We have an integrator fitting out a turning shop for one customer, and they need an enclosed optical test cell. Small metal rings and discs arrive from a feeder, get inspected by camera, and end up in a good bin or a reject bin. Parts are up to 28 mm across, 15 mm thick and 50 g, at 150 a minute. We need to see one face and two opposite sides of the rim. Some batches come dry, some oily, and the setter must be able to retune for that without lining up the optics again. If air, power or the computer drops out, no unchecked part may land among the good ones. Opening the door or hitting the stop has to cut the feeder and the air, but leave the computer running.

The hall has roof lights and oily dust. The cell must roll through a door 1.2 m wide and 2.2 m high, weigh under 250 kg empty, and stand on 1.7 by 1.25 m with its door shut. The customer's feeder comes from the right on its own stand, which can be tipped and set anywhere from 1,000 to 1,200 mm track height. It plugs into our cell. They also insist on a 19-inch computer (4U, 450 mm deep), a 2U keyboard drawer that takes 50 N of leaning hands, and a 150 N tube monitor. Parts go into two standard 300 x 200 x 170 mm containers, taken out one at a time. Full of brass, the pair weighs 640 N. Supply is 230 V, 600 W without the feeder, and air at 6 bar.

Expect two a year. It's a mid-priced machine: solid, but nobody pays for looks. We build special machines with a couple of fitters, we don't weld, and we can't pay for moulds or dies at this number.

## Design

**How a part passes the cameras**

At 150 a minute a part arrives every 400 ms. I need its face and both sides of its rim, so it has to stand on edge in a known place.

A turning glass disc is the first candidate. At 60 mm pitch it would creep at 0.15 m/s and give easy images. But it needs a motor, an encoder, a bearing and a programmer's time, for two cells a year. A chute needs only gravity, so I take the chute. Parts ride on a narrow ledge and lean on a wall. The whole head leans back 13 degrees, which keeps them in that corner.

The slope depends on friction. Discs can roll on the ledge, but they rub on the wall, so I reckon with sliding. With the lean, a part slides if its friction coefficient is below 0.22 at 15 degrees and below 0.37 at 25 degrees. Oily batches, at about 0.1 to 0.2, slide even at 15 degrees and drier ones need more, so the slope is adjustable from 15 to 25 degrees and starts at 18. Dry brass on steel, at about 0.35 to 0.5, can stick even at 25 degrees unless it rolls; if trials show that it stops, the steel ledges and walls need a slicker lining.

The chute sections are 1.5 mm stainless 304, laser-cut, folded and polished. Each lies in the next like a roof tile, so a part only ever steps down and never meets an edge. At the cameras, wall and ledge are 3 mm glass, so one camera looks up through the ledge and a backlight shines through the wall. After the window the path is 5 degrees steeper.

**Keeping three cameras on one spot**

The lenses are bought telecentric ones with a 45 mm field. A 15 mm thick part then has the same scale as a thin one. From the part, each optical train takes 130 working distance + 151 lens + 50 neck + 121 camera = 452 mm. The upper and lower trains together need over 900 mm of height.

I could bolt the cameras to the cabinet and tilt only the chute, but then every change of slope would put all three axes out. Instead one beam carries everything: chute, lamps, sorter, and a ladder of two 1,010 mm rails for the upper and lower cameras. The beam is 40 x 40 slotted aluminium profile. It turns on a steel bush at its upper end and is clamped by an M8 star knob 740 mm away, through an arc slot whose ends are the stops. Both brackets are 8 mm S235.

I estimate the head at 27 kg. If all of that sat at mid-span, the beam would sag 265 x 740³ / (48 x 70,000 x 113,000) = 0.28 mm, and the optics move with it. With the centre of mass 0.20 to 0.25 m from the pivot, the head pulls with 53 to 66 N m. A 100 N gas spring on a 0.636 m lever gives 64 N m, so the setter isn't left holding the head when the knob is loose.

Each camera focuses by hand: 50 mm each way for upper and lower, 40 mm for the side one. Keys in the profile slots guide them, and the keys' screws clamp them. One key in each slide is 120 mm long so that the slide can't cock. Carriers are milled from 6061-T6 plate.

**Nothing unchecked in the good bin**

An air jet is the usual sorter. To push 50 g sideways by 40 mm in the 30 ms that the part is in front of it takes 0.05 x 2 x 0.04 / 0.03² = 4.4 N. A 3 mm jet at 6 bar gives about 7 mm² x 0.6 N/mm² = 4.2 N at its mouth, and less at the part. I use a flap.

It is acetal, 152 mm long and 47 wide, on a bought swivel actuator with a return spring. At rest the spring holds the tip up and every part runs under it into the reject duct; about 35 mm is free there for a 28 mm part. Air lowers the flap only for a part that has passed. Loss of air, current or verdict therefore means reject.

The flap's inertia is about 3.2 x 10⁻⁴ kg m². At 0.25 N m it swings 15 degrees in √(2 x 0.262 x 3.2 x 10⁻⁴ / 0.25) = 26 ms; with the valve and filling I allow 40 ms. The tip is 260 mm past the cameras. A part that passes them at 0.9 m/s needs 0.29 s to get there at constant speed, and still about 0.2 s if it speeds up without friction at 25 degrees, which leaves the computer some 0.16 s. Down, part across, up takes roughly 0.23 s of the 0.4 s available.

**The cabinet**

Stacking the rack gear over the optical chamber would save floor. With the monitor on top it would stand about 2.23 m high, too tall for the door. So there are two bays side by side: 450 mm clear for the rack, electrics and bins, and 630 mm for the optics. At 25 degrees the ladder's foot swings about 55 mm past the right-hand posts, so a low bay, 130 mm clear, runs on there below the infeed.

The frame is sawn profile with bought connectors. That suits a shop that doesn't weld, and a wrong position can be shifted. The two posts beside the rack are of a heavier series: the rack's M6 threads get 12 mm of solid metal there, where the light series has a hollow corner. Panels are 4 mm compact laminate, routed, and held in the slots by a rubber strip that keeps out dust and light. Round the door, a bought lip seal is glued into the outer slots of the door's frame; beside the lock its lip is trimmed. The left bay's roof, the bin shelf and the electrics box are folded aluminium sheet.

The bins stand on a tray over two cross rails. The front rail takes the most, 640 x 120 / 220 = 349 N, and sags 5 x 349 x 450³ / (384 x 70,000 x 113,000) = 0.05 mm. Behind the bins, a 3 mm rubber sheet hangs from a screwed bar as the hatch's lid, and laps 12 mm over its sides and sill. It bends out of the way when a bin comes out, is lifted by hand when one goes in, and falls back, so it needs no hinge and no catch. The monitor stands on the chamber's roof, over two aluminium angles.

The mains terminals sit in a closed box behind their own cover; only those of the feeder's socket, in the rear wall, have a closed cap of their own. A two-channel safety relay, fed by the stop button and the door sensor, drops the feeder's contactor and vents the air. A timer board fires cameras and lamps and times the flap; it is the only board we make. Camera cables run behind the beam through two guides, then through a gap in the partition, with slack for every setting.

**Putting it together**

The rear wall is built flat, with panels sliding in between posts. Side rails, floors, the chamber's roof and most of the partition follow. The head is built on the bench and hung in before the front wall closes the frame. Then come the electrics, shelf, rack gear, the left bay's roof, bins, hatch lid, covers and door. The lid goes on before the covers, because its nuts are reached from the open left side. For service, the chamber has a full-height door, and a screwed cover on the left gives access to the slope clamp with the mains box left shut.

**Check against the brief**

- Part size: met. The infeed tunnel is 18 mm wide and 31 mm high, against 15 and 28.
- 150 a minute: to be tested, with dry parts too. The timing closes on paper, but speed at the cameras (0.7 to 0.9 m/s) is an estimate.
- Three views: met with clean glass, as the 45 mm field takes a 28 mm part. How soon oily batches smear the glass is to be tested.
- Retuning without realigning: met for the optics. The slope's clamp lies behind a cover with four screws, the delays need retuning, and the infeed rises or falls with the slope, so the feeder must be reset too.
- Unchecked parts: met for loss of air, power or verdict. A flap jammed down is only detected; the feeder stops, but parts already on the chute run through. A second gate against that has still to be designed.
- Door and stop: met by the relay circuit, with the computer fed ahead of the contactor. That one can weld shut; whether ISO 13849-1 asks for a second has to be worked out.
- Doorway: met, 1,106 of 1,200 mm even over castors turned outwards, 1,923 of 2,200 mm high.
- Floor: met, 1,526 x 1,106 mm with the castors turned outwards, of 1,700 x 1,250.
- Mass: estimated at 170 kg, to be weighed. With full bins, even two castors alone would carry about 118 kg each, against a rating of 150.
- Feeder height: met, about 1,077 to 1,093 mm over the slope range. The track must lean 13 degrees with the head and follow its slope: the infeed is level at 18 degrees, but at 15 the parts have to climb 3 degrees. If the feeder can't push them up, the infeed must be made level at 15.
- Rack gear and monitor: met. The widest case, 434 mm, fits the 450 mm bay, and the monitor's angles sag at most 75 x 600³ / (48 x 70,000 x 8,200) = 0.6 mm. The drawer's 50 N is to be tested on the bought slides.
- Bins: met, each comes out alone, but only from the rear. At 25 degrees the trough ends only about 6 mm above the rim, so a heaped bin would catch; a count must stop the feeder first, and isn't there yet.
- Power: met, 300 + 75 + 108 + 36 = 519 W plus supply losses. The 81 W left cover those at any efficiency above 64%.
- Air: not shown. The actuator needs all 6 bar for its 0.25 N m; the drop on the way has to be worked out.
- Dust and roof light: missed, and to be tested once the infeed opening is closed. That opening, 230 x 227 mm, needs a flexible curtain that follows the slope. How it closes round an infeed that tilts by 10 degrees, without touching the parts or pushing on the head, has still to be worked out, and the model doesn't have it. Other weak places include the gap of 3 to 5 mm round the door, and the bin hatch in the rear wall, 414 x 200 mm, which reaches the chamber through the gap in the partition. Left open, these would fail the test too, so the door has its lip seal all round and the hatch its rubber lid. The seven vents in the rear wall, 300 x 8 mm each, reach the chamber through the same gap and stay open for the computer's heat, so the test has to cover them. Whether the door's magnetic catch still holds it shut against the seal has to be tried.
- No welding, moulds or dies: met, what we make is sawn, cut, folded or machined.
- Cost: not costed; to be priced before release.

The tightest spot is the upper camera. At 15 degrees and its top stop I expect only about 2.5 mm to the roof, to be checked on the first cell; if it touches, the top stop moves down.

design.py (build123d, millimetres) builds the pieces and their assembly, and ends with product, the parts list, where each made piece names the folder of its shop programs. Its other words: bodies: what moves as one, the first standing still; joins: how the copies of a body hold; joints: a tree, each at 0 in the pose drawn; stops: copies that meet at the end of a range; loops: pins that close a linkage; cables: drawn only; order: each copy with the way it comes from, and how far; show: about six seconds of the product at work; carries: the load of its use; yearly: how many are made in a year; spec: the ratings, loads, sizes and flows of such a product; drives: what moves each axis; tools: tool points with their payload. Part 1 of 6:

FILE: design.py
"""Enclosed optical test cell: parts slide down a chute past three cameras, and an air-driven flap sorts them."""

import functools
import math

from build123d import *


# T-slot profile 40 x 40, slot 8
P = 40
HALF = P / 2
EDGE_R = 2
SLOT, LIP, SLOT_WIDE, SLOT_DEEP, SLOT_FLOOR = 8.2, 4.5, 20, 12.2, 12
HEAVY_SLOT_WIDE = 16.4  # under the lips of the heavy series
CORE_D = 10.2  # tapping size of the castors' M12 stems
CORNER_D, CORNER_PITCH = 6, 30
CROSS_D, CROSS_AT, CROSS_DEEP = 14, 30, 30  # bore for a connector's cross piece
ANCHOR_D, ANCHOR_L, ANCHOR_HEAD = 10, 40, 16
CLEAR = {3: 3.4, 4: 4.5, 5: 5.5, 6: 6.6, 8: 9}  # clearance holes
PITCH = {3: 0.5, 4: 0.7, 5: 0.8, 6: 1, 8: 1.25, 12: 1.75}

# Cabinet: X, Y and Z are the centre lines of posts and rails
RACK_BAY, CHAMBER, SIDE = 450, 630, 870  # clear widths and clear depth
LOW_BAY = 130  # clear width of the feeder's low bay behind the open door
BASE, POST = 128, 1415  # castor height, corner post length
TOP = BASE + POST
X_LEFT = HALF
X_CENTRE = X_LEFT + RACK_BAY + P
X_RIGHT = X_CENTRE + CHAMBER + P
X_BAY = X_RIGHT + LOW_BAY + P
X_RACK = (X_LEFT + X_CENTRE) / 2
Y_FRONT = HALF
Y_REAR = Y_FRONT + SIDE + P
Y_MID = (Y_FRONT + Y_REAR) / 2
Z_BOTTOM, Z_TOP = BASE + HALF, TOP - HALF
Z_REAR, Z_LEDGE, Z_RACK, Z_EAVES = 700, 910, 1105, Z_TOP - P
Z_SHELF, Z_CLAMP = 320, 630
CAP_T = 2

# Panels
PANEL_T, PANEL_IN, PANEL_CORNER = 4, 7, 15  # thickness, depth in the slots, corners cut off for the posts
GASKET_IN, GASKET_LIP = 8, 1.5
Z_FRONT_TOP, Z_BLANK = 1048, 1343  # free edges of the two blue panels, less PANEL_IN
PASSAGE = 480, 735  # gap in the partition for chute, beam and cables, along Y
INLET_Y, INLET_Z, OPENING_R = (535, 765), (968, 1195), 12
SWITCH_AT, SWITCH_PITCH, SWITCH_SHAFT = (81, 1015), 48, 12
GLAND_AT, GLAND_D = (72, 208), 16
DOOR_LEAD_Y, DOOR_LEAD_D = 90, 10  # hole for the lead of the door's sensor
RESET_AT, RESET_HOLE = (300, 1375), 22.3  # resets the stop circuit, in the left side
FEEDER_AT, FEEDER_HOLE, FEEDER_PITCH = (150, 1000), 43, 38  # the feeder's socket in the rear wall
VENT_Z, VENT_SLOT, VENT_PITCH, VENTS = 1380, (300, 8), 20, 7  # in the rear wall
AIR_Z, AIR_PITCH, AIR_HOLE_X, AIR_HOLE_D = 800, 90, 400, 30  # air unit on the rear centre post
COVER_LAP = 15  # the service cover laps this far past the slots
COVER_SPLIT, COVER_GAP, COVER_INSET = 356, 2, 70  # the seam between the two covers, and their screws from the edges
HATCH_X, HATCH_Z = (61, 475), (Z_SHELF + HALF, Z_SHELF + 220)  # in the rear wall, where each bin comes out by itself
HATCH_LAP, LID_T, LID_BAR, LID_SCREWS = 12, 3, (20, 3), (-195, -65, 65, 195)  # the hatch's rubber lid, and the bar that it hangs from
LID_AT, LID_W = (sum(HATCH_X) / 2, HATCH_Z[1] + 11), HATCH_X[1] - HATCH_X[0] + 2 * HATCH_LAP
LID_DROP = LID_AT[1] - HATCH_Z[0] + HATCH_LAP  # from its screws to its lower edge
EARTH_LEAD_AT = 72, 130  # hole in the left floor for the earth wire of the door post
BEARER, BEARER_T, BEARER_L, BEARER_PITCH, BEARER_HOLE = 25, 3, 620, 600, 15  # angles under the monitor
BEARERS_Y = 180, 340
LEDGE_W, LEDGE_LAP = X_BAY - X_RIGHT - 1, 15

# Door
DOOR_GAP, DOOR_W = 3, 622
DOOR_H = Z_TOP - Z_BOTTOM - P - 2 * DOOR_GAP
DOOR_OPEN, DOOR_SWING = 108, 180
HINGE_T, HINGE_L, HINGE_PITCH = 6, 50, 26
HINGE_Z = 330, 835, 1340
HINGE_AT = X_RIGHT - HALF - DOOR_GAP / 2, -HINGE_T
HANDLE_PITCH, HANDLE_Z = 120, 1060
LOCK_Z, LOCK_PITCH = 914, 88
STRAP_Z, POST_EARTH_Z = (490, 460), 240  # the earth strap on door and post, and the earth wire of that post
STRIKE_W, STRIKE_T, STRIKE_PITCH = 38, 4, 50  # on the door's inner face

# Rack: IEC 60297, 19 inch
RACK_W, RACK_HOLES = 482.6, 465
PC_Z, PC_H, PC_W, PC_D, PC_HOLES, PC_EAR = 1156, 177, 430, 450, 101.6, 4
DRAWER_Z, DRAWER_H, DRAWER_W, DRAWER_D, DRAWER_HOLES, DRAWER_EAR = 1058, 88, 434, 330, 76.2, 2
DRAWER_OUT, DRAWER_TRAVEL = 124, 250
RACK_SCREWS_Z = [z + h / 2 + s * pitch / 2 for z, h, pitch in ((DRAWER_Z, DRAWER_H, DRAWER_HOLES), (PC_Z, PC_H, PC_HOLES)) for s in (-1, 1)]
RACK_THREAD = 16  # depth drilled into the post
SHEET_T = 2
RACK_FLANGE, RACK_ANGLE_L, RACK_ANGLE_Y, RACK_ANGLE_PITCH = 28, 280, 195, 200
FLANGE = 35  # of the roof sheet
ROOF_PITCH = 370
STOP_AT, STOP_HOLE = (64, 300), 22.3  # emergency stop in the left roof
ROOF_HOLE_AT, GROMMET_D = (70, 85), 35
PLUG_HOLE_D, PLUG_HOLE_BORE = 50, 18  # passes a mains plug or a sub-D hood; a split grommet then closes round the cords
MONITOR_AT, MONITOR_W, MONITOR_H, MONITOR_D, MONITOR_LIFT = (665, 90), 412, 334, 410, 54
SCREEN_W, SCREEN_H, SCREEN_Z = 326, 242, 179

# Left bay, below the drawer
BIN, BINS_X, BINS_Y = (200, 300, 170), (165, 371), 520  # Euro containers
BIN_RIM, BIN_PLAY = 8, 3  # the rim stands out from the foot; the foot's play between its guides
SHELF_RAILS_Y, SHELF_END, SHELF_RIM = (420, 640), 935, 30  # the shelf ends inside the hatch, so that the lid hangs flat
DIVIDER, DIVIDER_Y = (16, 10, 540), 655

# Electrics: a closed box behind its own cover. On its back, x runs to the front and z is the height above the floor
BOX_X, BOX_Y, BOX_Z = 170, (P, 340), (Z_SHELF + HALF, DRAWER_Z - 4)
BOX_SCREWS_Y, BOX_SCREWS_Z = (110, 290), (480, 900)
MAINS_ENTRY, SWITCH_WINDOW = (GLAND_AT[0], 80), 52  # in its floor and in its front wall
ENTRIES_Z, ENTRY_RISE, CORDS_RISE = (1000, 940, 880, 820), 50, 134  # in its rear wall, and how far from its back
MAINS_Z, CONTROL_Z, DIN_L, DIN_PITCH = 655, 825, 260, 240  # EN 60715 rails, 35 x 7.5
DUCT_Z = 575, 735  # wiring ducts
SUPPLY_24, SUPPLY_12 = (129, 97, 30), (99, 82, 30)
SUPPLY_24_AT, SUPPLY_12_AT, SUPPLY_LUG = (-60, 450), (50, 450), 7
BOX_EARTH_AT = 120, 420
BOARD, BOARD_T, BOARD_PITCH, BOARD_AT, STANDOFF = (160, 100), 1.6, (75, 90), (20, 950), 10
BOARD_HOLES = [(a * BOARD_PITCH[0], b * BOARD_PITCH[1] / 2) for a in (-1, 0, 1) for b in (-1, 1)]
BOARD_PORTS = {
    "trigger": (-74, 28), "flap": (-74, 10), "backlog": (-74, -8), "pressure": (-74, -26),
    "valve": (-45, 44), "computer": (26, 44), "feeder": (-20, -44), "lamps": (10, -44), "supply": (50, -44),
}

# Head: u runs up the chute, v to the rear and w up the ladder, from the point where the three optical axes meet
VIEW = 918, 610, 1015
SLOPE, LEAN = 18, 13
SLOPES = 15, 25
BEAM_U, BEAM_V, BEAM_W = (-565, 230), 70, -82
PIVOT_U, CLAMP_U = 195, -545
ANGLE_T, ANGLE_SCREWS, ANGLE_REACH = 8, (50, 110), 126  # tilt angles, and their screws from the corner
BUSH_D, BUSH_FLANGE, BUSH_T, BUSH_PLAY = 16, 22, 4, 0.05
TICK_FROM, TICK_L, TICK_LONG, TICK_W, TICK_DEEP = 22, 6, 10, 0.3, 0.3  # degrees of slope, outside the arc slot
STRUT_FOOT, STRUT_W = (172, 378), 70  # the gas spring's studs, on the clamp angle and on the last stay
STRUT_LUG, STRUT_LUG_HOLES, STRUT_LUG_THREAD = (60, 20, ANGLE_T), [(-21, 0), (-5, 0)], (20, 0)
LADDER, LADDER_W, RUNG_W = 220, (-520, 490), 103
LADDER_V = BEAM_V + P
FACE_V = LADDER_V - HALF
ARMS_U, ARM_L = (-120, 100), 420
UPRIGHT_V, UPRIGHT_L = -155, 95
STAYS_U, STAY_L = (156, -225, -357, -495), 145
CAMERA_RAIL_U = LADDER / 2 - P
LINK, LINK_W = (64, 20, 6), 470
GUIDES_U = -260, -360  # cable guides behind the beam

# Cameras and their carriers
WORKING_DISTANCE, LENS_L = 130, 151
SEAT = WORKING_DISTANCE + LENS_L
LENS_D, BARREL_D, LENS_FLANGE, NECK_D, NECK_L, LENS_BOLTS = 92, 68, 90, 45, 50, 31
C_MOUNT, C_MOUNT_PITCH, C_MOUNT_L = 25.4, 0.794, 4  # 1 inch x 32
CAMERA, CAMERA_L, SOCKET_AT = 45, 121, (11, 11)
TRAVEL, SIDE_TRAVEL = 50, 40
PLATE_T, GROOVE = 10, 2
CARRIER_U, CARRIER_W = (-70, 88), (243, 319)
CARRIER_KEY_W, CARRIER_SCREWS_U = 263, (-39, 57)
SHELF_W, SHELF_SCREWS = 94, 60
KEY_L, KEY_PITCH, KEY_NECK, KEY_RISE, KEY_WIDE, KEY_T = 40, 24, 8, 3.5, 14, 6
LONG_KEY_L, LONG_KEY_SHIFT = 120, 22  # one in each slide, so that it cannot cock
BAR, BAR_T, BAR_SCREWS = (256, 40), 8, 100
FOOT_L, FOOT_T = 250, 8
SIDE_PLATE_W, SIDE_PLATE_TOP, SIDE_PLATE_SCREWS = 140, 78, 100
RING_D, RING_T, SPIGOT_D, SPIGOT_L = 104, 6, 76, 5
ARC_R, ARC_FROM, ARC_SPAN, ARC_SCREW = 46, 82, 100, 175
SIDE_V = -SEAT - RING_T - PLATE_T / 2
END_STOP = 16, 30, 6
LONG_STOP_REACH = 30  # from its screw to its face, over the end of the long key

# Lamps
LAMP, LAMP_L, LAMP_CAP, LAMP_SCREWS, LAMP_GLAND = 54, 365, 3, 17, 18
FRONT_LAMP, FRONT_LAMP_ROLL, FRONT_LEVER_W = (92, -75, 308), 45, 354
SPARE_LEVER_W = 340
LOW_LAMP, LOW_LAMP_TILT, LOW_LAMP_ROLL = (-220, -95, -132), 5, 35
STUB_W, STUB_L = -212, 100
LUG, LUG_EYE, LUG_SCREW = (16, 29, 28), 20, 13
LAMP_ARM_T, LAMP_ARM_W, LAMP_ARM_FOOT = 6, 48, 36
LAMP_ARM_U = LADDER / 2 + HALF + 1 + LAMP_ARM_T
TRIGGER_V, TRIGGER_AIM = -195, 25

# Chute: parts ride on a ledge and lean on a wall; s runs along the steeper outlet and n stands on its ledge
CHUTE_T, WALL_V, LEDGE_W_TOP, LEDGE = 1.5, 10, -12, 24
LAP, LAP_PLAY = 6, 0.5  # each section lies in the next like a roof tile, so no part can meet an edge
WALL_TOP, GLASS_TOP, GLASS_T = 87, 78, 3
INLET_U, TONGUE_U = (100, 228), 250
KINK_U, KINK = -126, 5
WINDOW_U = KINK_U - LAP, INLET_U[0] + LAP
CHUTE_W = LEDGE_W_TOP - CHUTE_T  # the inlet's underside, and the glass ledge that it lies on
GLASS_FOOT, FRAME_V = CHUTE_W - GLASS_T, WALL_V + GLASS_T
MIDDLE_V = FRAME_V + LAP_PLAY + CHUTE_T
TROUGH_V = MIDDLE_V + CHUTE_T
MID_L, MID_H = 132, 101
TROUGH_START, TROUGH_N, TROUGH_W, TROUGH_LAP_N = -138, (-9, 52, 113), 52, 40
DUCT_START, DUCT_N, DUCT_V = -108, (-72, 0, 27), (-40, 22)
TROUGH_END, DUCT_END, DUCT_BAFFLE_N = -712, -520, -12  # feet of the baffles
BAFFLE_LEAN, BAFFLE_DROP, PAD_T = 35, 50, 5  # a padded baffle turns the parts down
SPOUT_W, SPOUT_L = 40, 60  # a lip folded down opposite it catches what rebounds
DUCT_SCREW_N, WALL_SCREWS_W = 15, (57, 27)
TROUGH_SCREWS_N = 100, 68
SLEEVE_D, MIDDLE_SLEEVE_D = 14, 19  # the middle sleeves are thicker, so that they aren't taken for the trough's
FRAME_T, FRAME_U, FRAME_TOP, FRAME_FEET, FRAME_FOOT_W, FRAME_OPENING = 5, (-120, 98), 62, 138, 30, (70, 50)
FRAME_SLOT, DOWEL_D, DOWEL_L, DOWEL_PITCH = 4, 3, 10, 170  # the frame is pushed up to the inlet, and the glass stands on two pins
BACKLIGHT, BACKLIGHT_W, BACKLIGHT_PITCH = (80, 62, 12), 4, 92

# Sorter: the flap is the first part of the trough's floor. Its spring holds the tip up, and every part goes under it into the duct;
# air lowers it for a part that the computer has passed
FLAP_U, FLAP_RISE, FLAP_L, FLAP_LIFT = -412, 12, 152, 15  # its axis over the beam, its length and its swing
FLAP_HUB, FLAP_TIP, FLAP_PLAY, FLAP_SHAFT, FLAP_PIN = 12, 1.5, 1, 6, 2
FLAP_PIN_PITCH = 16  # two pins, beside the track of the parts
SHAFT_NOTCH = 10  # in the walls of trough and duct

# Infeed: it stands on the head and is level at 18 degrees; its places are along and over the viewing point
STAND_V, STAND_T, STAND_W, STAND_SCREWS_W = 28, 6, (-30, 40), (-15, 25)
NOSE_D, NOSE_L, NOSE_W = 30, 70, 44  # the feeder's track butts against its outer end
NOSE_DROP, NOSE_GAP, NOSE_SCREWS_X = 3, 0.7, (6, 38)  # the step down to the tongue, and the gap before it
GUIDE, GUIDE_WAY, GUIDE_PLAY, GUIDE_SCREWS = (84, 34, 50), (18, 30), 1, 44
BACKLOG_AT, BACKLOG, BACKLOG_SCREWS = (187, 211), (30, 82, 44), 50
PART_D, PART_T, PART_U = 24, 12, 112  # the tested part

BEND_RADII = {6: 8, 8: 10}  # inside, by thickness; thinner sheet is bent round its own thickness
LOW = Align.CENTER, Align.CENTER, Align.MIN
HIGH = Align.CENTER, Align.CENTER, Align.MAX
X, Y, Z = Vector(1, 0, 0), Vector(0, 1, 0), Vector(0, 0, 1)


def frame(origin, x, z):
    return Plane(origin, x_dir=x, z_dir=z).location


def point(place, at=(0, 0, 0)):
    return (place * Pos(*at)).position


def polar(radius, angle):
    return radius * math.cos(math.radians(angle)), radius * math.sin(math.radians(angle))


LEANING = Pos(*VIEW) * Rot(-LEAN, 0, 0)
HEAD = LEANING * Rot(0, -SLOPE, 0)
OUTLET = HEAD * Pos(KINK_U, 0, GLASS_FOOT - LAP_PLAY) * Rot(0, -KINK, 0)
DOOR = Pos(*HINGE_AT) * Rot(0, 0, DOOR_OPEN) * Pos(-HINGE_AT[0], -HINGE_AT[1])
PIVOT_ANGLE = LEANING * frame((X_RIGHT - HALF - VIEW[0], BEAM_V - HALF, 0), -X, Z)
CLAMP_ANGLE = LEANING * frame((X_CENTRE - HALF - VIEW[0], BEAM_V + HALF, 0), -X, -Z)
INFEED_STAND = HEAD * Pos(STAYS_U[0] + HALF, STAND_V, 0)
LOW_LAMP_END = HEAD * Pos(*LOW_LAMP) * Rot(0, LOW_LAMP_TILT, 0)
LOW_LAMP_ARM = LOW_LAMP_END * frame((-LAMP_ARM_T, FACE_V - LOW_LAMP[1], 0), -Y, Z)
LOW_LAMP_FOOT = (STUB_W - LOW_LAMP[2] + (LAMP_ARM_FOOT - LAMP_ARM_T) * math.sin(math.radians(LOW_LAMP_TILT))) / math.cos(math.radians(LOW_LAMP_TILT))
FLAP_DRIVE = HEAD * Pos(FLAP_U, BEAM_V, BEAM_W + HALF)


def within(place, spot):
    """A point of the product in the coordinates of what stands at place."""
    return point(place.inverse(), spot)


def slot_screws(angle, height):
    """Where a leaning tilt angle meets the level slot of its rail: (y, z) in the angle."""
    rise = point(angle, (0, 0, 1)).Z - point(angle).Z
    return [(y, (height - point(angle, (0, y, 0)).Z) / rise) for y in ANGLE_SCREWS]


def on_stay(u, n):
    """Where the slot of a stay crosses the outlet at height n: (s, n)."""
    return (u - KINK_U + n * math.sin(math.radians(KINK))) / math.cos(math.radians(KINK)), n


# ---------------------------------------------------------------- profiles

RUNG_L = LADDER - P
PROFILES = {  # length, and the ends that take a connector
    "Corner post": (POST, ()),
    "Front corner post": (POST, ()),
    "Inner post": (POST - P, (0,)),
    "Front centre post": (POST - P, (0,)),
    "Bay post": (Z_LEDGE + HALF - BASE, ()),
    "Bottom rail": (X_BAY - X_LEFT - P, (0, 1)),
    "Rack bay rail": (RACK_BAY, (0, 1)),
    "Chamber rail": (CHAMBER, (0, 1)),
    "Side rail": (SIDE, (0, 1)),
    "Door rail": (DOOR_W, ()),
    "Door stile": (DOOR_H - 2 * P, (0, 1)),
    "Beam": (BEAM_U[1] - BEAM_U[0], ()),
    "Ladder rail": (LADDER_W[1] - LADDER_W[0], ()),
    "Rung": (RUNG_L, (0, 1)),
    "Sliding rung": (RUNG_L - 1, ()),
    "Camera rail": (LADDER_W[1] - RUNG_W - HALF, (0,)),
    "Arm": (ARM_L, (0,)),
    "Upright": (UPRIGHT_L, (0,)),
    "Stay": (STAY_L, (0,)),
    "Lamp stub": (STUB_L, (0,)),
}
CASTOR_THREAD = 30
RACK_OFFSET = (RACK_BAY + P - RACK_HOLES) / 2
LADDER_HOLE = BEAM_W - LADDER_W[0]
HEAVY = "Front corner post", "Front centre post"  # of the heavy series, whose solid corners take the rack's threads


@functools.cache
def profile_section(heavy=False):
    mouth, under, floor, wide = SLOT / 2, HALF - LIP, HALF - SLOT_DEEP, HEAVY_SLOT_WIDE if heavy else SLOT_WIDE
    flank = [(mouth, HALF + 1), (mouth, under), (wide / 2, under), (wide / 2, floor + (wide - SLOT_FLOOR) / 2), (SLOT_FLOOR / 2, floor)]
    with BuildSketch() as section:
        RectangleRounded(P, P, EDGE_R)
        Circle(CORE_D / 2, mode=Mode.SUBTRACT)
        if not heavy:
            with GridLocations(CORNER_PITCH, CORNER_PITCH, 2, 2):
                Circle(CORNER_D / 2, mode=Mode.SUBTRACT)
        with PolarLocations(0, 4):
            Polygon(*[(-x, y) for x, y in flank], *flank[::-1], align=None, mode=Mode.SUBTRACT)
    return section.sketch


def cross_bores(name):
    length, ends = PROFILES[name]
    return [(CROSS_AT, length - CROSS_AT)[end] for end in ends]


def profile(name, castor=False, holes=()):
    """A length of profile along z, bored from its -y face. holes: (x, z, diameter, depth)."""
    with BuildPart() as bar:
        extrude(profile_section(name in HEAVY), amount=PROFILES[name][0])
        for x, z, d, deep in [*[(0, z, CROSS_D, CROSS_DEEP) for z in cross_bores(name)], *holes]:
            with Locations(frame((x, -HALF, z), X, Y)):
                Cylinder(d / 2, deep, align=LOW, mode=Mode.SUBTRACT)
        if castor:  # M12 for the stem
            Cylinder(STEM_CASTOR_STEM / 2, CASTOR_THREAD, align=LOW, mode=Mode.SUBTRACT)
    return bar.part


def rack_threads(side, foot):
    """M6 holes for the ears of computer and drawer, in a post whose foot stands at that height."""
    return [(side * RACK_OFFSET, z - foot, 6, RACK_THREAD) for z in RACK_SCREWS_Z]


def make_corner_post():
    return profile("Corner post", castor=True)


def make_front_corner_post():
    return profile("Front corner post", castor=True, holes=rack_threads(1, BASE))


def make_front_centre_post():
    return profile("Front centre post", holes=rack_threads(-1, BASE + P))


def make_bay_post():
    return profile("Bay post", castor=True)


def make_ladder_rail():
    return profile("Ladder rail", holes=[(0, LADDER_HOLE, CLEAR[8], P)])


def make_inner_post():
    return profile("Inner post")


def make_bottom_rail():
    return profile("Bottom rail")


def make_rack_bay_rail():
    return profile("Rack bay rail")


def make_chamber_rail():
    return profile("Chamber rail")


def make_side_rail():
    return profile("Side rail")


def make_door_rail():
    return profile("Door rail")


def make_door_stile():
    return profile("Door stile")


def make_beam():
    return profile("Beam")


def make_rung():
    return profile("Rung")


def make_sliding_rung():
    return profile("Sliding rung")


def make_camera_rail():
    return profile("Camera rail")


def make_arm():
    return profile("Arm")


def make_upright():
    return profile("Upright")


def make_stay():
    return profile("Stay")


def make_lamp_stub():
    return profile("Lamp stub")


def bearer_section():
    return outline([(0, 0), (BEARER, 0), (BEARER, BEARER_T), (BEARER_T, BEARER_T), (BEARER_T, BEARER), (0, BEARER)], Plane.XY)


def make_roof_bearer():
    """An angle along z; its leg on y = 0 lies under the roof."""
    with BuildPart() as bearer:
        extrude(bearer_section(), amount=BEARER_L / 2, both=True)
        with Locations(*through_x([(BEARER_HOLE, z) for z in about(BEARER_PITCH / 2)])):
            Hole(CLEAR[4] / 2, BEARER_T + 1)
    return bearer.part


def make_lid_bar():
    """Clamps the upper edge of the hatch's rubber lid."""
    with BuildPart() as bar:
        Box(LID_W, *LID_BAR, align=LOW)
        with Locations(*[(x, 0) for x in LID_SCREWS]):
            Hole(CLEAR[4] / 2)
    return bar.part


DIVIDER_HOLES = [y - DIVIDER_Y for y in SHELF_RAILS_Y]


def make_bin_divider():
    """Runs between the feet of the two bins; its screws also hold the shelf."""
    wide, high, long = DIVIDER
    with BuildPart() as bar:
        Box(wide, long, high)
        with Locations(*[(0, y) for y in DIVIDER_HOLES]):
            Hole(CLEAR[6] / 2)
    return bar.part


# ---------------------------------------------------------------- panels

def between(a, b):
    return a + HALF, b - HALF


RACK_X, CHAMBER_X, BAY_X, DEPTH_Y = between(X_LEFT, X_CENTRE), between(X_CENTRE, X_RIGHT), between(X_RIGHT, X_BAY), between(Y_FRONT, Y_REAR)
DOOR_X = CHAMBER_X[1] - DOOR_GAP - DOOR_W, CHAMBER_X[1] - DOOR_GAP
DOOR_Z = Z_BOTTOM + HALF + DOOR_GAP, Z_TOP - HALF - DOOR_GAP
FIELDS = {  # the clear opening that a panel fills, across and up, and the edge that lies in no slot
    "Blank": (RACK_X, (Z_BLANK, Z_TOP - HALF), "bottom"),
    "Front": (RACK_X, (Z_BOTTOM + HALF, Z_FRONT_TOP), "top"),
    "Bay end": (BAY_X, (Z_BOTTOM + HALF, Z_LEDGE + HALF - PANEL_IN - 0.5), "top"),
    "Rear left": (RACK_X, between(Z_BOTTOM, Z_TOP), None),
    "Rear lower": (CHAMBER_X, between(Z_BOTTOM, Z_REAR), None),
    "Rear upper": (CHAMBER_X, between(Z_REAR, Z_TOP), None),
    "Plinth": (DEPTH_Y, between(Z_BOTTOM, Z_SHELF), None),
    "Left upper": (DEPTH_Y, between(Z_RACK, Z_EAVES), None),
    "Partition lower": (DEPTH_Y, between(Z_SHELF, Z_CLAMP), None),
    "Partition front": ((DEPTH_Y[0], PASSAGE[0] - PANEL_IN), between(Z_CLAMP, Z_RACK), "right"),
    "Partition rear": ((PASSAGE[1] + PANEL_IN, DEPTH_Y[1]), between(Z_CLAMP, Z_RACK), "left"),
    "Partition upper": (DEPTH_Y, between(Z_RACK, Z_TOP), None),
    "Inlet": (DEPTH_Y, between(Z_LEDGE, Z_TOP), None),
    "Bay side": (DEPTH_Y, between(Z_BOTTOM, Z_LEDGE), None),
    "Left floor": (RACK_X, DEPTH_Y, None),
    "Chamber floor": (between(X_CENTRE, X_BAY), DEPTH_Y, None),
    "Roof": (CHAMBER_X, DEPTH_Y, None),
    "Door": ((DOOR_X[0] + P, DOOR_X[1] - P), (DOOR_Z[0] + P, DOOR_Z[1] - P), None),
}


def field_size(name):
    return [high - low for low, high in FIELDS[name][:2]]


def field_middle(name):
    return [(high + low) / 2 for low, high in FIELDS[name][:2]]


def in_field(name, across, up):
    return across - field_middle(name)[0], up - field_middle(name)[1]


def panel(name):
    wide, high = field_size(name)
    with BuildPart() as board:
        with BuildSketch() as outline:
            Rectangle(wide + 2 * PANEL_IN, high + 2 * PANEL_IN)
            chamfer(outline.vertices(), PANEL_CORNER)
        extrude(amount=PANEL_T / 2, both=True)
    return board.part


def gasket(name):
    """U-strip on the panel's edges, which fills the slots."""
    (wide, high), free = field_size(name), FIELDS[name][2]
    edges = {"left": (-1, 0), "right": (1, 0), "bottom": (0, -1), "top": (0, 1)}
    with BuildPart() as strip:
        with BuildSketch():
            Rectangle(wide, high)
            for edge, (x, y) in edges.items():
                if edge != free:
                    with Locations((x * GASKET_IN, y * GASKET_IN)):
                        Rectangle(wide, high)
            with Locations((0, 0), *([Vector(edges[free]) * GASKET_IN] if free else [])):
                Rectangle(wide - 2 * GASKET_LIP, high - 2 * GASKET_LIP, mode=Mode.SUBTRACT)
        extrude(amount=SLOT / 2, both=True)
        Box(wide + 2 * PANEL_IN, high + 2 * PANEL_IN, PANEL_T, mode=Mode.SUBTRACT)
    return strip.part


def make_front_panel():
    with BuildPart() as board:
        add(panel("Front"))
        with Locations(in_field("Front", *SWITCH_AT)):
            Hole(SWITCH_SHAFT / 2)
            with GridLocations(SWITCH_PITCH, SWITCH_PITCH, 2, 2):
                Hole(CLEAR[4] / 2)
        with Locations(in_field("Front", *GLAND_AT)):
            Hole((GLAND_D + 0.2) / 2)
    return board.part


def make_rear_left_panel():
    with BuildPart() as board:
        add(panel("Rear left"))
        with BuildSketch():
            with Locations(in_field("Rear left", X_RACK, VENT_Z)):
                with GridLocations(0, VENT_PITCH, 1, VENTS):
                    SlotOverall(*VENT_SLOT)
            with Locations(in_field("Rear left", sum(HATCH_X) / 2, sum(HATCH_Z) / 2)):
                RectangleRounded(HATCH_X[1] - HATCH_X[0], HATCH_Z[1] - HATCH_Z[0], OPENING_R / 2)
            with Locations(in_field("Rear left", AIR_HOLE_X, AIR_Z)):
                Circle(AIR_HOLE_D / 2)
            with Locations(*[in_field("Rear left", LID_AT[0] + x, LID_AT[1]) for x in LID_SCREWS]):
                Circle(CLEAR[4] / 2)
            with Locations(in_field("Rear left", *FEEDER_AT)):
                Circle(FEEDER_HOLE / 2)
                with GridLocations(FEEDER_PITCH, FEEDER_PITCH, 2, 2):
                    Circle(CLEAR[4] / 2)
        extrude(amount=PANEL_T, both=True, mode=Mode.SUBTRACT)
    return board.part


def make_left_upper_panel():
    with BuildPart() as board:
        add(panel("Left upper"))
        with Locations(in_field("Left upper", *RESET_AT)):
            Hole(RESET_HOLE / 2)
    return board.part


def make_inlet_panel():
    with BuildPart() as board:
        add(panel("Inlet"))
        with BuildSketch():
            with Locations(in_field("Inlet", sum(INLET_Y) / 2, sum(INLET_Z) / 2)):
                RectangleRounded(INLET_Y[1] - INLET_Y[0], INLET_Z[1] - INLET_Z[0], OPENING_R)
        extrude(amount=PANEL_T, both=True, mode=Mode.SUBTRACT)
    return board.part


def make_partition_front_panel():
    with BuildPart() as board:
        add(panel("Partition front"))
        with Locations(in_field("Partition front", DOOR_LEAD_Y, LOCK_Z)):
            Hole(DOOR_LEAD_D / 2)
    return board.part


def make_blank_panel():
    return panel("Blank")


def make_bay_end_panel():
    return panel("Bay end")


def make_rear_lower_panel():
    return panel("Rear lower")


def make_rear_upper_panel():
    return panel("Rear upper")


def make_plinth_panel():
    return panel("Plinth")


def make_partition_lower_panel():
    return panel("Partition lower")


def make_partition_rear_panel():
    return panel("Partition rear")


def make_partition_upper_panel():
    return panel("Partition upper")


def make_bay_side_panel():
    return panel("Bay side")


def make_left_floor_panel():
    with BuildPart() as board:
        add(panel("Left floor"))
        with Locations(in_field("Left floor", *EARTH_LEAD_AT)):
            Hole(DOOR_LEAD_D / 2)
    return board.part


def make_chamber_floor_panel():
    return panel("Chamber floor")


BEARER_SPOTS = [(sum(CHAMBER_X) / 2 + side * BEARER_PITCH / 2, y) for y in BEARERS_Y for side in (-1, 1)]


def make_roof_panel():
    with BuildPart() as board:
        add(panel("Roof"))
        with Locations(*[in_field("Roof", *spot) for spot in BEARER_SPOTS]):
            Hole(CLEAR[4] / 2)
    return board.part


def make_door_panel():
    return panel("Door")


COVERS = {"Electrics cover": (DEPTH_Y[0] - COVER_LAP, COVER_SPLIT - COVER_GAP / 2), "Service cover": (COVER_SPLIT + COVER_GAP / 2, DEPTH_Y[1] + COVER_LAP)}


def cover_screws(name):
    front, rear = COVERS[name]
    return [(y, z) for y in (front + COVER_INSET, rear - COVER_INSET) for z in (Z_SHELF, Z_RACK)]


def side_cover(name):
    """A board on the left side; x runs along the cabinet's depth, y up."""
    front, rear = COVERS[name]
    with BuildPart() as cover:
        with BuildSketch():
            with Locations(((front + rear) / 2, (Z_SHELF + Z_RACK) / 2)):
                RectangleRounded(rear - front, Z_RACK - Z_SHELF + 2 * COVER_LAP, 4)
        extrude(amount=PANEL_T)
        with Locations(*cover_screws(name)):
            Hole(CLEAR[6] / 2)
    return cover.part


def make_electrics_cover():
    """The lid of the electrics' box, which only a tool opens."""
    return side_cover("Electrics cover")


def make_service_cover():
    """Gives the way to the slope's clamp and the outlets, with the electrics left shut."""
    return side_cover("Service cover")


def make_ledge():
    with BuildPart() as ledge:
        with BuildSketch() as shape:
            with Locations((HALF - LEDGE_W / 2, 0)):
                RectangleRounded(LEDGE_W, SIDE + 2 * P, EDGE_R)
            with Locations((HALF - LEDGE_W, 0)):  # rests on the side rail, between the posts
                RectangleRounded(2 * LEDGE_LAP, SIDE - 12, EDGE_R)
            fillet([corner for corner in shape.vertices() if abs(corner.X - HALF + LEDGE_W) < 1 and abs(corner.Y) < SIDE / 2], 3)
        extrude(amount=PANEL_T)
        with GridLocations(0, ROOF_PITCH, 1, 3):
            Hole(CLEAR[6] / 2)
    return ledge.part


# ---------------------------------------------------------------- folded sheet

def outer_radius(t):
    return t + BEND_RADII.get(t, t)


def bend_section(t):
    """A square bend; its outer faces lie on x = 0 and y = 0."""
    r = outer_radius(t)
    with BuildSketch() as section:
        with Locations((r, r)):
            Circle(r)
            Circle(r - t, mode=Mode.SUBTRACT)
        Rectangle(r, r, align=(Align.MIN, Align.MIN), mode=Mode.INTERSECT)
    return section.sketch


def outline(corners, plane):
    """A polygon on a plane; a third number rounds a corner."""
    with BuildSketch() as shape:
        with BuildLine():
            Polyline(*[c[:2] for c in corners], close=True)
        make_face()
        for x, y, radius in (c for c in corners if len(c) == 3):
            fillet(shape.vertices().sort_by_distance((x, y, 0))[0], radius)
    return plane * shape.sketch


def angle(t, bends, leg_x, leg_y):
    """An angle along z. bends: (from, to) along z; leg_x: outline (x, z); leg_y: outlines (y, z)."""
    with BuildPart() as sheet:
        extrude(outline(leg_x, Plane.XZ), amount=t, dir=Y)
        for start, end in bends:
            extrude(Plane.XY.offset(start) * bend_section(t), amount=end - start, dir=Z)
        for leg in leg_y:
            extrude(outline(leg, Plane.YZ), amount=t, dir=X)
    return sheet.part


def leg(t, reach, start, end, radius=3):
    return [(outer_radius(t), start), (reach, start, radius), (reach, end, radius), (outer_radius(t), end)]


def plain_angle(t, reach_x, reach_y, length):
    ends = -length / 2, length / 2
    return angle(t, [ends], leg(t, reach_x, *ends), [leg(t, reach_y, *ends)])


def through_x(spots):
    """Places on the leg that lies on y = 0, from (x, z)."""
    return [frame((x, 0, z), X, Y) for x, z in spots]


def through_y(spots):
    """Places on the leg that lies on x = 0, from (y, z)."""
    return [frame((0, y, z), Y, X) for y, z in spots]


def make_left_roof():
    across = X_CENTRE - HALF
    with BuildPart() as roof:
        add(plain_angle(SHEET_T, across, FLANGE, SIDE - 1))
        with Locations(*through_x([(across - X_LEFT, k * ROOF_PITCH) for k in (-1, 0, 1)]), *through_y([(HALF, k * ROOF_PITCH) for k in (-1, 0, 1)])):
            Hole(CLEAR[6] / 2, SHEET_T)
        for (x, y), d in ((STOP_AT, STOP_HOLE), (ROOF_HOLE_AT, PLUG_HOLE_D)):
            with Locations(*through_x([(across - x, y - Y_MID)])):
                Hole(d / 2, SHEET_T)
    return roof.part


def tray(wide, long, high, sides):
    """A floor on y = 0, wide along x and long along z. sides: where a wall stands, in degrees about y from -x."""
    t, r = SHEET_T, outer_radius(SHEET_T)
    with BuildPart() as sheet:
        Box(wide - 2 * r, t, long - 2 * r, align=(Align.CENTER, Align.MIN, Align.CENTER))
        for turn in sides:
            across, along = (long, wide) if turn % 180 else (wide, long)
            edge, half = Rot(0, turn, 0) * Pos(-across / 2, 0, 0), along / 2 - r
            extrude(edge * bend_section(t), amount=half, both=True)
            extrude(edge * outline(leg(t, high, -half, half), Plane.YZ), amount=t, dir=point(Rot(0, turn, 0), X))
    return sheet.part


SHELF_X, SHELF_WIDE = sum(BINS_X) / 2, BINS_X[1] - BINS_X[0] + BIN[0] + 2 * (BIN_PLAY + SHEET_T - BIN_RIM)
SHELF_START = BINS_Y - BIN[1] / 2 + BIN_RIM - BIN_PLAY - SHEET_T
SHELF_Y = (SHELF_START + SHELF_END) / 2


def make_bin_shelf():
    """Lies on two cross rails and the hatch's sill. Its side walls guide the bins, and its front wall stops them under the spouts."""
    with BuildPart() as shelf:
        add(tray(SHELF_WIDE, SHELF_END - SHELF_START, SHELF_RIM, (0, 90, 180)))
        with Locations(*through_x([(0, SHELF_Y - y) for y in SHELF_RAILS_Y])):
            Hole(CLEAR[6] / 2, 2 * SHEET_T)
    return shelf.part


def make_rack_angle():
    """The computer stands on its upper flange, and the drawer's case on its lower one."""
    t, r, high, half = SHEET_T, outer_radius(SHEET_T), PC_Z - DRAWER_Z + SHEET_T, RACK_ANGLE_L / 2
    with BuildPart() as support:
        add(angle(t, [about(half)], leg(t, RACK_FLANGE, -half, half), [[(r, -half), (high / 2, -half), (high / 2, half), (r, half)]]))
        mirror(about=Plane.XZ.offset(-high / 2))
        with Locations(*through_y([(PC_Z - Z_RACK, z) for z in about(RACK_ANGLE_PITCH / 2)])):
            Hole(CLEAR[6] / 2, 2 * t)
    return support.part


def supply_screws(size, at):
    return [(at[0], at[1] + s * (size[0] / 2 + SUPPLY_LUG)) for s in (-1, 1)]


CLINCH = {3: (4.2, 6.3, 1.5), 4: (5.4, 7.9, 2), 6: (8.7, 11, 4)}  # self-clinching nuts: shank, body and height
RAIL_SCREWS, DUCT_SCREWS_AT = ([(s * DIN_PITCH / 2, z) for z in heights for s in (-1, 1)] for heights in ((MAINS_Z, CONTROL_Z), DUCT_Z))
SUPPLY_SCREWS = [*supply_screws(SUPPLY_24, SUPPLY_24_AT), *supply_screws(SUPPLY_12, SUPPLY_12_AT)]
BOARD_SCREWS = [(BOARD_AT[0] + x, BOARD_AT[1] + y) for x, y in BOARD_HOLES]
CLINCH_SPOTS = {4: [*RAIL_SCREWS, *DUCT_SCREWS_AT, *SUPPLY_SCREWS], 3: BOARD_SCREWS, 6: [BOX_EARTH_AT]}
BOX_W, BOX_MIDDLE = BOX_Y[1] - BOX_Y[0], sum(BOX_Y) / 2


def make_electrical_plate():
    """Carries the electrics on its +y face; its four walls reach the cover and shut them in. x runs to the rear, z is the height above the floor."""
    t, (low, high), half = SHEET_T, BOX_Z, BOX_W / 2

    def in_wall(side, x, z):
        return frame((side * half, BOX_X - x, z), Y, X)

    def in_floor(x, y):
        return Pos(y - BOX_MIDDLE, BOX_X - x, low)

    with BuildPart() as box:
        with Locations((0, 0, (low + high) / 2)):
            add(tray(BOX_W, high - low, BOX_X - 1, (0, 90, 180, 270)))
        for d, spots in CLINCH_SPOTS.items():
            with Locations(*through_x([(-x, z) for x, z in spots])):
                Hole(CLINCH[d][0] / 2, 2 * t)
        with Locations(*[in_floor(X_LEFT, y) for y in BOX_SCREWS_Y], *[in_wall(-1, X_LEFT, z) for z in BOX_SCREWS_Z]):
            Hole(CLEAR[6] / 2, 2 * t)
        with Locations(in_floor(*MAINS_ENTRY), *[in_wall(1, BOX_X - t - ENTRY_RISE, z) for z in ENTRIES_Z]):
            Hole(GROMMET_D / 2, 2 * t)
        with Locations(in_wall(1, BOX_X - t - CORDS_RISE, MAINS_Z)):
            Hole(PLUG_HOLE_D / 2, 2 * t)
        with BuildSketch(Plane(in_wall(-1, *SWITCH_AT))):
            RectangleRounded(SWITCH_WINDOW, SWITCH_WINDOW, 3)
        extrude(amount=t, mode=Mode.SUBTRACT)
    return box.part


PIVOT_IN_ANGLE = within(PIVOT_ANGLE, point(HEAD, (PIVOT_U, BEAM_V, BEAM_W)))
PIVOT_SCREWS, CLAMP_SCREWS = slot_screws(PIVOT_ANGLE, Z_LEDGE), slot_screws(CLAMP_ANGLE, Z_CLAMP)


def make_pivot_angle():
    r, low, knee, high = outer_radius(ANGLE_T), -142, -80, 2
    with BuildPart() as bracket:
        add(angle(ANGLE_T, [(low, high)], leg(ANGLE_T, 56, low, high, 10), [[(r, low), (ANGLE_REACH, low, 8), (ANGLE_REACH, knee, 8), (56, knee, 12), (56, high, 10), (r, high)]]))
        with Locations(*through_x([(PIVOT_IN_ANGLE.X, PIVOT_IN_ANGLE.Z)])):
            Hole(BUSH_D / 2, ANGLE_T + 1)
        with Locations(*through_y(PIVOT_SCREWS)):
            Hole(CLEAR[6] / 2, ANGLE_T + 1)
    return bracket.part


CLAMP_CENTRE, CLAMP_R = within(CLAMP_ANGLE, point(HEAD, (PIVOT_U, BEAM_V, BEAM_W))), PIVOT_U - CLAMP_U


def slope_ticks():
    """Both ends of each tick on the clamp angle, as (x, z); every fifth is longer."""
    def spot(radius, slope):
        return CLAMP_CENTRE.X + polar(radius, slope)[0], CLAMP_CENTRE.Z + polar(radius, slope)[1]

    start = CLAMP_R + TICK_FROM
    return [(spot(start, slope), spot(start + (TICK_L if slope % 5 else TICK_LONG), slope)) for slope in range(SLOPES[0], SLOPES[1] + 1)]


def make_clamp_angle(engraved=True):
    """Its arc slot sets the slope, and the slot's ends are the stops. Its arm carries the foot of the gas spring."""
    r, (foot_x, foot_z) = outer_radius(ANGLE_T), STRUT_FOOT
    short = math.degrees((CLEAR[8] - 8) / 2 / CLAMP_R)  # the stud is thinner than the slot
    top, knee, low = 190, 338, 392
    arm, tip = 2 * foot_z - low, foot_x + low - foot_z
    plate = [(r, knee), (r, 300), (58, top, 10), (120, top, 10), (120, 230, 20), (68, arm, 8), (tip, arm, 10), (tip, low, 10), (r, low)]
    with BuildPart() as bracket:
        add(angle(ANGLE_T, [(knee, low)], plate, [leg(ANGLE_T, ANGLE_REACH, knee, low, 8)]))
        with BuildSketch(Plane.XZ):
            SlotArc(Edge.make_circle(CLAMP_R, Plane((CLAMP_CENTRE.X, CLAMP_CENTRE.Z, 0)), SLOPES[0] + short, SLOPES[1] - short), CLEAR[8])
        extrude(amount=-ANGLE_T, mode=Mode.SUBTRACT)
        with Locations(*through_y(CLAMP_SCREWS)):
            Hole(CLEAR[6] / 2, ANGLE_T + 1)
        with Locations(*through_x([STRUT_FOOT])):
            Hole(3, ANGLE_T + 1)
        if engraved:
            with BuildSketch(Plane.XZ.offset(-ANGLE_T)):
                for start, end in slope_ticks():
                    SlotCenterPoint((Vector(start) + Vector(end)) / 2, end, TICK_W)
            extrude(amount=TICK_DEEP, mode=Mode.SUBTRACT)
    return bracket.part


TONGUE_TIP = within(LEANING, point(HEAD, (TONGUE_U, 0, CHUTE_W)))  # its lower edge
NOSE_Z = TONGUE_TIP.Z + polar(CHUTE_T, SLOPE)[0] + NOSE_DROP - NOSE_D / 2
NOSE_AT = TONGUE_TIP.X + math.sqrt((NOSE_D / 2 + NOSE_GAP) ** 2 - (TONGUE_TIP.Z - NOSE_Z) ** 2), NOSE_Z  # the middle of its round end
NOSE_END = NOSE_AT[0] - NOSE_D / 2 + NOSE_L
GUIDE_AT = NOSE_END - GUIDE[0] / 2, NOSE_Z + NOSE_D / 2 + GUIDE_PLAY + GUIDE[1] / 2
NOSE_SPOTS = [(NOSE_AT[0] + x, NOSE_Z) for x in NOSE_SCREWS_X]
GUIDE_SPOTS = [(GUIDE_AT[0] + s * GUIDE_SCREWS / 2, GUIDE_AT[1]) for s in (-1, 1)]
BACKLOG_SPOTS = [(BACKLOG_AT[0], BACKLOG_AT[1] + s * BACKLOG_SCREWS / 2) for s in (-1, 1)]


def on_stand(x, z, *radius):
    """A level place of the infeed as (x, z) on the stand."""
    spot = within(INFEED_STAND, point(LEANING, (x, 0, z)))
    return spot.X, spot.Z, *radius


def make_infeed_stand():
    """Its foot lies on the first stay, so nose, guide and sensor keep their places to the chute at every slope."""
    t, r, (low, high) = STAND_T, outer_radius(STAND_T), STAND_W
    end, sill, eaves = NOSE_END - 4, NOSE_Z - 13, GUIDE_AT[1] + 13
    left, right, top = BACKLOG_AT[0] - 10, BACKLOG_AT[0] + 14, BACKLOG_AT[1] + BACKLOG[1] / 2 - 4
    mast = [on_stand(*corner) for corner in ((end, sill, 4), (end, eaves, 4), (right + 10, eaves, 8), (right, top, 4), (left, top, 4), (left, eaves + 14, 8))]
    with BuildPart() as stand:
        add(angle(t, [STAND_W], [(r, low), (r + 20, low, 8), *mast, (r + 6, high, 4), (r, high)], [leg(t, BEAM_V - STAND_V + 14, low, high)]))
        for spots, d in ((NOSE_SPOTS, 6), (GUIDE_SPOTS, 5), (BACKLOG_SPOTS, 4)):
            with Locations(*through_x([on_stand(*spot) for spot in spots])):
                Hole(CLEAR[d] / 2, t + 1)
        with Locations(*through_y([(BEAM_V - STAND_V, w) for w in STAND_SCREWS_W])):
            Hole(CLEAR[6] / 2, t + 1)
    return stand.part


def lamp_holes(x, turn):
    """Holes for the two screws and the gland of a lamp's cap."""
    dx, dz = polar(LAMP_SCREWS, turn)
    with Locations(*through_x([(x + dx, dz), (x - dx, -dz)])):
        Hole(CLEAR[5] / 2, LAMP_ARM_T + 1)
    with Locations(*through_x([(x, 0)])):
        Hole(LAMP_GLAND / 2, LAMP_ARM_T + 1)


def make_front_lamp_arm():
    """Its foot lies on the lamp's cap, and the clamp lever goes through its eye."""
    t, r, half = LAMP_ARM_T, outer_radius(LAMP_ARM_T), LAMP_ARM_W / 2
    middle, rise, reach = LAMP_ARM_U - FRONT_LAMP[0], FRONT_LEVER_W - FRONT_LAMP[2], FACE_V - LUG_EYE - FRONT_LAMP[1]
    upright = [(r, -half), (36, -half, 3), (rise + 16, reach - 40, 20), (rise + 16, reach + 12, 10), (rise - 16, reach + 12, 10), (rise - 16, reach - 40, 20), (r + 4, half, 3), (r, half)]
    with BuildPart() as arm:
        add(angle(t, [(-half, half)], leg(t, middle + 21, -half, half), [upright]))
        lamp_holes(middle, -FRONT_LAMP_ROLL)
        with Locations(*through_y([(rise, reach)])):
            Hole(CLEAR[6] / 2, t + 1)
    return arm.part


def make_low_lamp_arm():
    t, r, half, reach, foot = LAMP_ARM_T, outer_radius(LAMP_ARM_T), LAMP_ARM_W / 2, FACE_V - LOW_LAMP[1], (LOW_LAMP_FOOT - HALF, LOW_LAMP_FOOT + HALF)
    with BuildPart() as arm:
        add(angle(t, [foot], [(r, foot[0]), (48, foot[0], 20), (reach + half, -half, 8), (reach + half, half, 8), (reach - half, half, 20), (34, foot[1], 20), (r, foot[1])], [leg(t, LAMP_ARM_FOOT + HALF, *foot)]))
        lamp_holes(reach, 90 - LOW_LAMP_ROLL)
        with Locations(*through_y([(LAMP_ARM_FOOT, LOW_LAMP_FOOT)])):
            Hole(CLEAR[6] / 2, t + 1)
    return arm.part


FLAP_AT = within(OUTLET, point(FLAP_DRIVE, (0, 0, FLAP_RISE)))
MID_SCREWS = [within(OUTLET, point(HEAD, (STAYS_U[1], 0, w))) for w in WALL_SCREWS_W]
TROUGH_SCREWS = [on_stay(STAYS_U[2], TROUGH_SCREWS_N[0] - 4), *[on_stay(STAYS_U[3], n) for n in TROUGH_SCREWS_N]]
DUCT_SCREWS = [on_stay(u, DUCT_SCREW_N) for u in STAYS_U[2:]]


def make_inlet_chute():
    t, (start, end) = CHUTE_T, INLET_U
    tongue = [(2 * t, start), (LEDGE, start, 1), (LEDGE, TONGUE_U, 2), (2 * t + 2, TONGUE_U, 2), (2 * t + 2, end), (2 * t, end)]
    with BuildPart() as chute:
        add(angle(t, [INLET_U], leg(t, WALL_TOP - CHUTE_W, start, end, 1), [tongue]))
        with Locations(*through_x([(w - CHUTE_W, STAYS_U[0]) for w in WALL_SCREWS_W])):
            Hole(CLEAR[6] / 2, 2 * t)
    return chute.part

def make_middle_chute():
    t = CHUTE_T
    with BuildPart() as chute:
        add(angle(t, [(-MID_L, 0)], [(2 * t, -MID_L), (MID_H, -MID_L, 1), (MID_H, -1, 1), (2 * t + 6, 0), (2 * t, 0)], [leg(t, LEDGE, -MID_L, 0, 1)]))
        with Locations(*through_x([(spot.Z + t, spot.X) for spot in MID_SCREWS])):
            Hole(CLEAR[6] / 2, 2 * t)
    return chute.part


def channel(wide, floor, back, front):
    """A channel along z: back wall on y = 0, floor on x = 0. back, front: outlines (x, z); floor: (from, to)."""
    t = CHUTE_T
    with BuildPart() as sheet:
        add(angle(t, [floor], back, [[(2 * t, floor[0]), (wide - 2 * t, floor[0]), (wide - 2 * t, floor[1]), (2 * t, floor[1])]]))
        extrude(Plane((0, wide, floor[0]), x_dir=-Y, z_dir=Z) * bend_section(t), amount=floor[1] - floor[0], dir=Z)
        extrude(outline(front, Plane.XZ.offset(-wide)), amount=t, dir=-Y)
    return sheet.part


def baffle_place(end):
    """The baffle's outer face: x runs up along it from the channel's floor, and z back into the channel."""
    return Pos(0, 0, end) * Rot(0, -BAFFLE_LEAN, 0)


def along_baffle(end, x, off):
    """The corner (x, z) of a wall that ends so far before the baffle's outer face."""
    return x, end + x * math.tan(math.radians(BAFFLE_LEAN)) + off / math.cos(math.radians(BAFFLE_LEAN))


def baffle_span(end, high):
    """From where to where the baffle is folded from the back wall."""
    return [within(baffle_place(end), (x, 0, z)).X for x, z in (along_baffle(end, x, 2 * CHUTE_T) for x in (2 * CHUTE_T, high))]


def floor_end(end):
    return along_baffle(end, 0, 2 * CHUTE_T + PAD_T + SPOUT_W + 3)[1]


def spout(end, high, wide):
    """The baffle is folded from the back wall, and the lip down from the floor; the parts drop between the two."""
    t, edge, place, (low, top) = CHUTE_T, 2 * CHUTE_T, baffle_place(end), baffle_span(end, high)
    extrude(place * (Plane((low, 0, 0), x_dir=Y, z_dir=X) * bend_section(t)), amount=top - low, dir=point(Rot(0, -BAFFLE_LEAN, 0), X))
    plate = [(low, edge), (top, edge), (top, wide, 3), (-BAFFLE_DROP, wide, 3), (-BAFFLE_DROP, 2 * edge, 2), (low, 2 * edge)]
    extrude(place * outline(plate, Plane.XY), amount=t, dir=point(Rot(0, -BAFFLE_LEAN, 0), Z))
    start, turn = floor_end(end), 90 - BAFFLE_LEAN
    with BuildSketch(Plane.XZ.offset(-wide / 2), mode=Mode.PRIVATE) as lip:
        with BuildLine():
            neck = Line((t / 2, start), (t / 2, start - edge))
            bend = JernArc(neck @ 1, neck % 1, 1.5 * t, -turn)
            Line(bend @ 1, bend @ 1 + (bend % 1) * SPOUT_L)
        trace(line_width=t)
    extrude(lip.sketch, amount=wide / 2 - edge - t, both=True)


TROUGH_BAFFLE = TROUGH_END, TROUGH_N[2] - TROUGH_N[0], TROUGH_W
DUCT_BAFFLE = DUCT_END, DUCT_BAFFLE_N - DUCT_N[0], DUCT_V[1] - DUCT_V[0]


def front_wall(end, rim, start):
    edge = 2 * CHUTE_T
    return [(*along_baffle(end, edge, edge), 1), (*along_baffle(end, rim, edge), 1), (rim, start, 1), (edge, start)]


def shaft_notch(floor, mouth):
    """For the flap's shaft, in a back wall; it is open towards the height mouth."""
    with BuildSketch(Plane.XZ, mode=Mode.PRIVATE) as notch:
        with Locations(((FLAP_AT.Z + mouth) / 2 - floor, FLAP_AT.X)):
            SlotCenterToCenter(abs(mouth - FLAP_AT.Z), SHAFT_NOTCH)
    extrude(notch.sketch, amount=-CHUTE_T, mode=Mode.SUBTRACT)


def make_outlet_trough():
    """Takes the good parts from the flap, which lies before its floor. A tab of its wall laps behind the middle chute."""
    t, end, start, (floor, front, back) = CHUTE_T, TROUGH_END, TROUGH_START, TROUGH_N
    high, edge, tab, lap = back - floor, 2 * t, TROUGH_LAP_N - floor, LAP - MID_L
    wall = [along_baffle(end, edge, edge), along_baffle(end, high, edge), (high, start, 1), (tab, start, 2), (tab, lap, 1), (edge, lap, 1)]
    with BuildPart() as trough:
        add(channel(TROUGH_W, (floor_end(end), FLAP_AT.X - FLAP_HUB / 2 - 2), wall, front_wall(end, front - floor, start)))
        spout(*TROUGH_BAFFLE)
        shaft_notch(floor, floor - SHAFT_NOTCH)
        with Locations(*through_x([(n - floor, s) for s, n in TROUGH_SCREWS])):
            Hole(CLEAR[6] / 2, 2 * t)
    return trough.part


def make_reject_duct():
    """Takes every part that goes under the flap."""
    t, end, start, (floor, front, back) = CHUTE_T, DUCT_END, DUCT_START, DUCT_N
    rim, high, edge, low = front - floor, back - floor, 2 * t, DUCT_BAFFLE[1]
    wall = [along_baffle(end, edge, edge), along_baffle(end, low, edge), (*along_baffle(end, low, 10), 2), (*along_baffle(end, high, 20), 3), (high, -200, 3), (rim - 10, -190, 3), (rim - 10, start, 3), (edge, start)]
    with BuildPart() as duct:
        add(channel(DUCT_BAFFLE[2], (floor_end(end), start), wall, front_wall(end, rim, start)))
        spout(*DUCT_BAFFLE)
        shaft_notch(floor, back)
        with Locations(*through_x([(n - floor, s) for s, n in DUCT_SCREWS])):
            Hole(CLEAR[6] / 2, 2 * t)
    return duct.part


FRAME_FOOT = BEAM_W + HALF  # the window frame stands on the beam
DOWEL_SPOTS = [(GLASS_FOOT - DOWEL_D / 2 - FRAME_FOOT, s * DOWEL_PITCH / 2) for s in (-1, 1)]
BACKLIGHT_SPOTS = [(BACKLIGHT_W - FRAME_FOOT, s * BACKLIGHT_PITCH / 2) for s in (-1, 1)]


def make_window_frame():
    t, sill, top = FRAME_T, GLASS_FOOT - 17 - FRAME_FOOT, FRAME_TOP - FRAME_FOOT
    feet = [(s * FRAME_FEET / 2 - FRAME_FOOT_W / 2, s * FRAME_FEET / 2 + FRAME_FOOT_W / 2) for s in (-1, 1)]
    (a, b), (c, d), (left, right) = *feet, FRAME_U
    wall = [(2 * t, a), (sill, a, 2), (sill, -right, 2), (top, -right, 2), (top, -left, 2), (sill, -left, 2), (sill, d, 2), (2 * t, d), (2 * t, c), (sill, c, 3), (sill, b, 3), (2 * t, b)]
    with BuildPart() as holder:
        add(angle(t, feet, wall, [leg(t, BEAM_V - FRAME_V + 16, *foot) for foot in feet]))
        with BuildSketch(Plane.XZ):
            with Locations((BACKLIGHT_W - FRAME_FOOT, 0)):
                RectangleRounded(FRAME_OPENING[1], FRAME_OPENING[0], 3)
        extrude(amount=-t, mode=Mode.SUBTRACT)
        with Locations(*through_x(BACKLIGHT_SPOTS)):
            Hole(2, t + 1)
        with Locations(*through_x(DOWEL_SPOTS)):
            Hole(DOWEL_D / 2, t + 1)
        with BuildSketch(Plane.YZ):
            with Locations(*[(BEAM_V - FRAME_V, z) for z in about(FRAME_FEET / 2)]):
                SlotCenterToCenter(FRAME_SLOT, CLEAR[6])
        extrude(amount=t, mode=Mode.SUBTRACT)
    return holder.part


# ---------------------------------------------------------------- milled pieces

SINK_M5 = 11.2  # ISO 10642
EDGE_THREAD = 18  # depth of the M5 threads in a plate's edge
GROOVE_W, LEAD_IN, SINK_D = PLATE_T + 0.15, 0.5, 11
LENS_SPOTS = [polar(LENS_BOLTS, 55 + 120 * k) for k in range(3)]
RING_SPOTS = [polar(ARC_R, ARC_SCREW + 120 * k) for k in range(3)]
UPPER_HOLES = [(CAMERA_RAIL_U, CARRIER_KEY_W + s * KEY_PITCH / 2 - 2) for s in (-1, 1)]
LOWER_HOLES = [(u, -CARRIER_KEY_W) for u in CARRIER_SCREWS_U]
BAR_HOLES = [*[(a * LADDER / 2, b * KEY_PITCH / 2) for a in (-1, 1) for b in (-1, 1)], (-BAR_SCREWS / 2, 0), (BAR_SCREWS / 2, 0)]
LINK_HOLES = (-HALF, 0), (HALF, 0)
FOOT_HOLES = [(u, s * KEY_PITCH / 2) for u in ARMS_U for s in (-1, 1)]
SHELF_REACH = FACE_V - PLATE_T + GROOVE
SIDE_PLATE_FOOT = BEAM_W + HALF + FOOT_T - GROOVE


def lead_in(bore):
    """Chamfers a bore on the z axis, where it leaves the plane z = 0."""
    Cone(bore / 2 + LEAD_IN, bore / 2, LEAD_IN, align=LOW, mode=Mode.SUBTRACT)
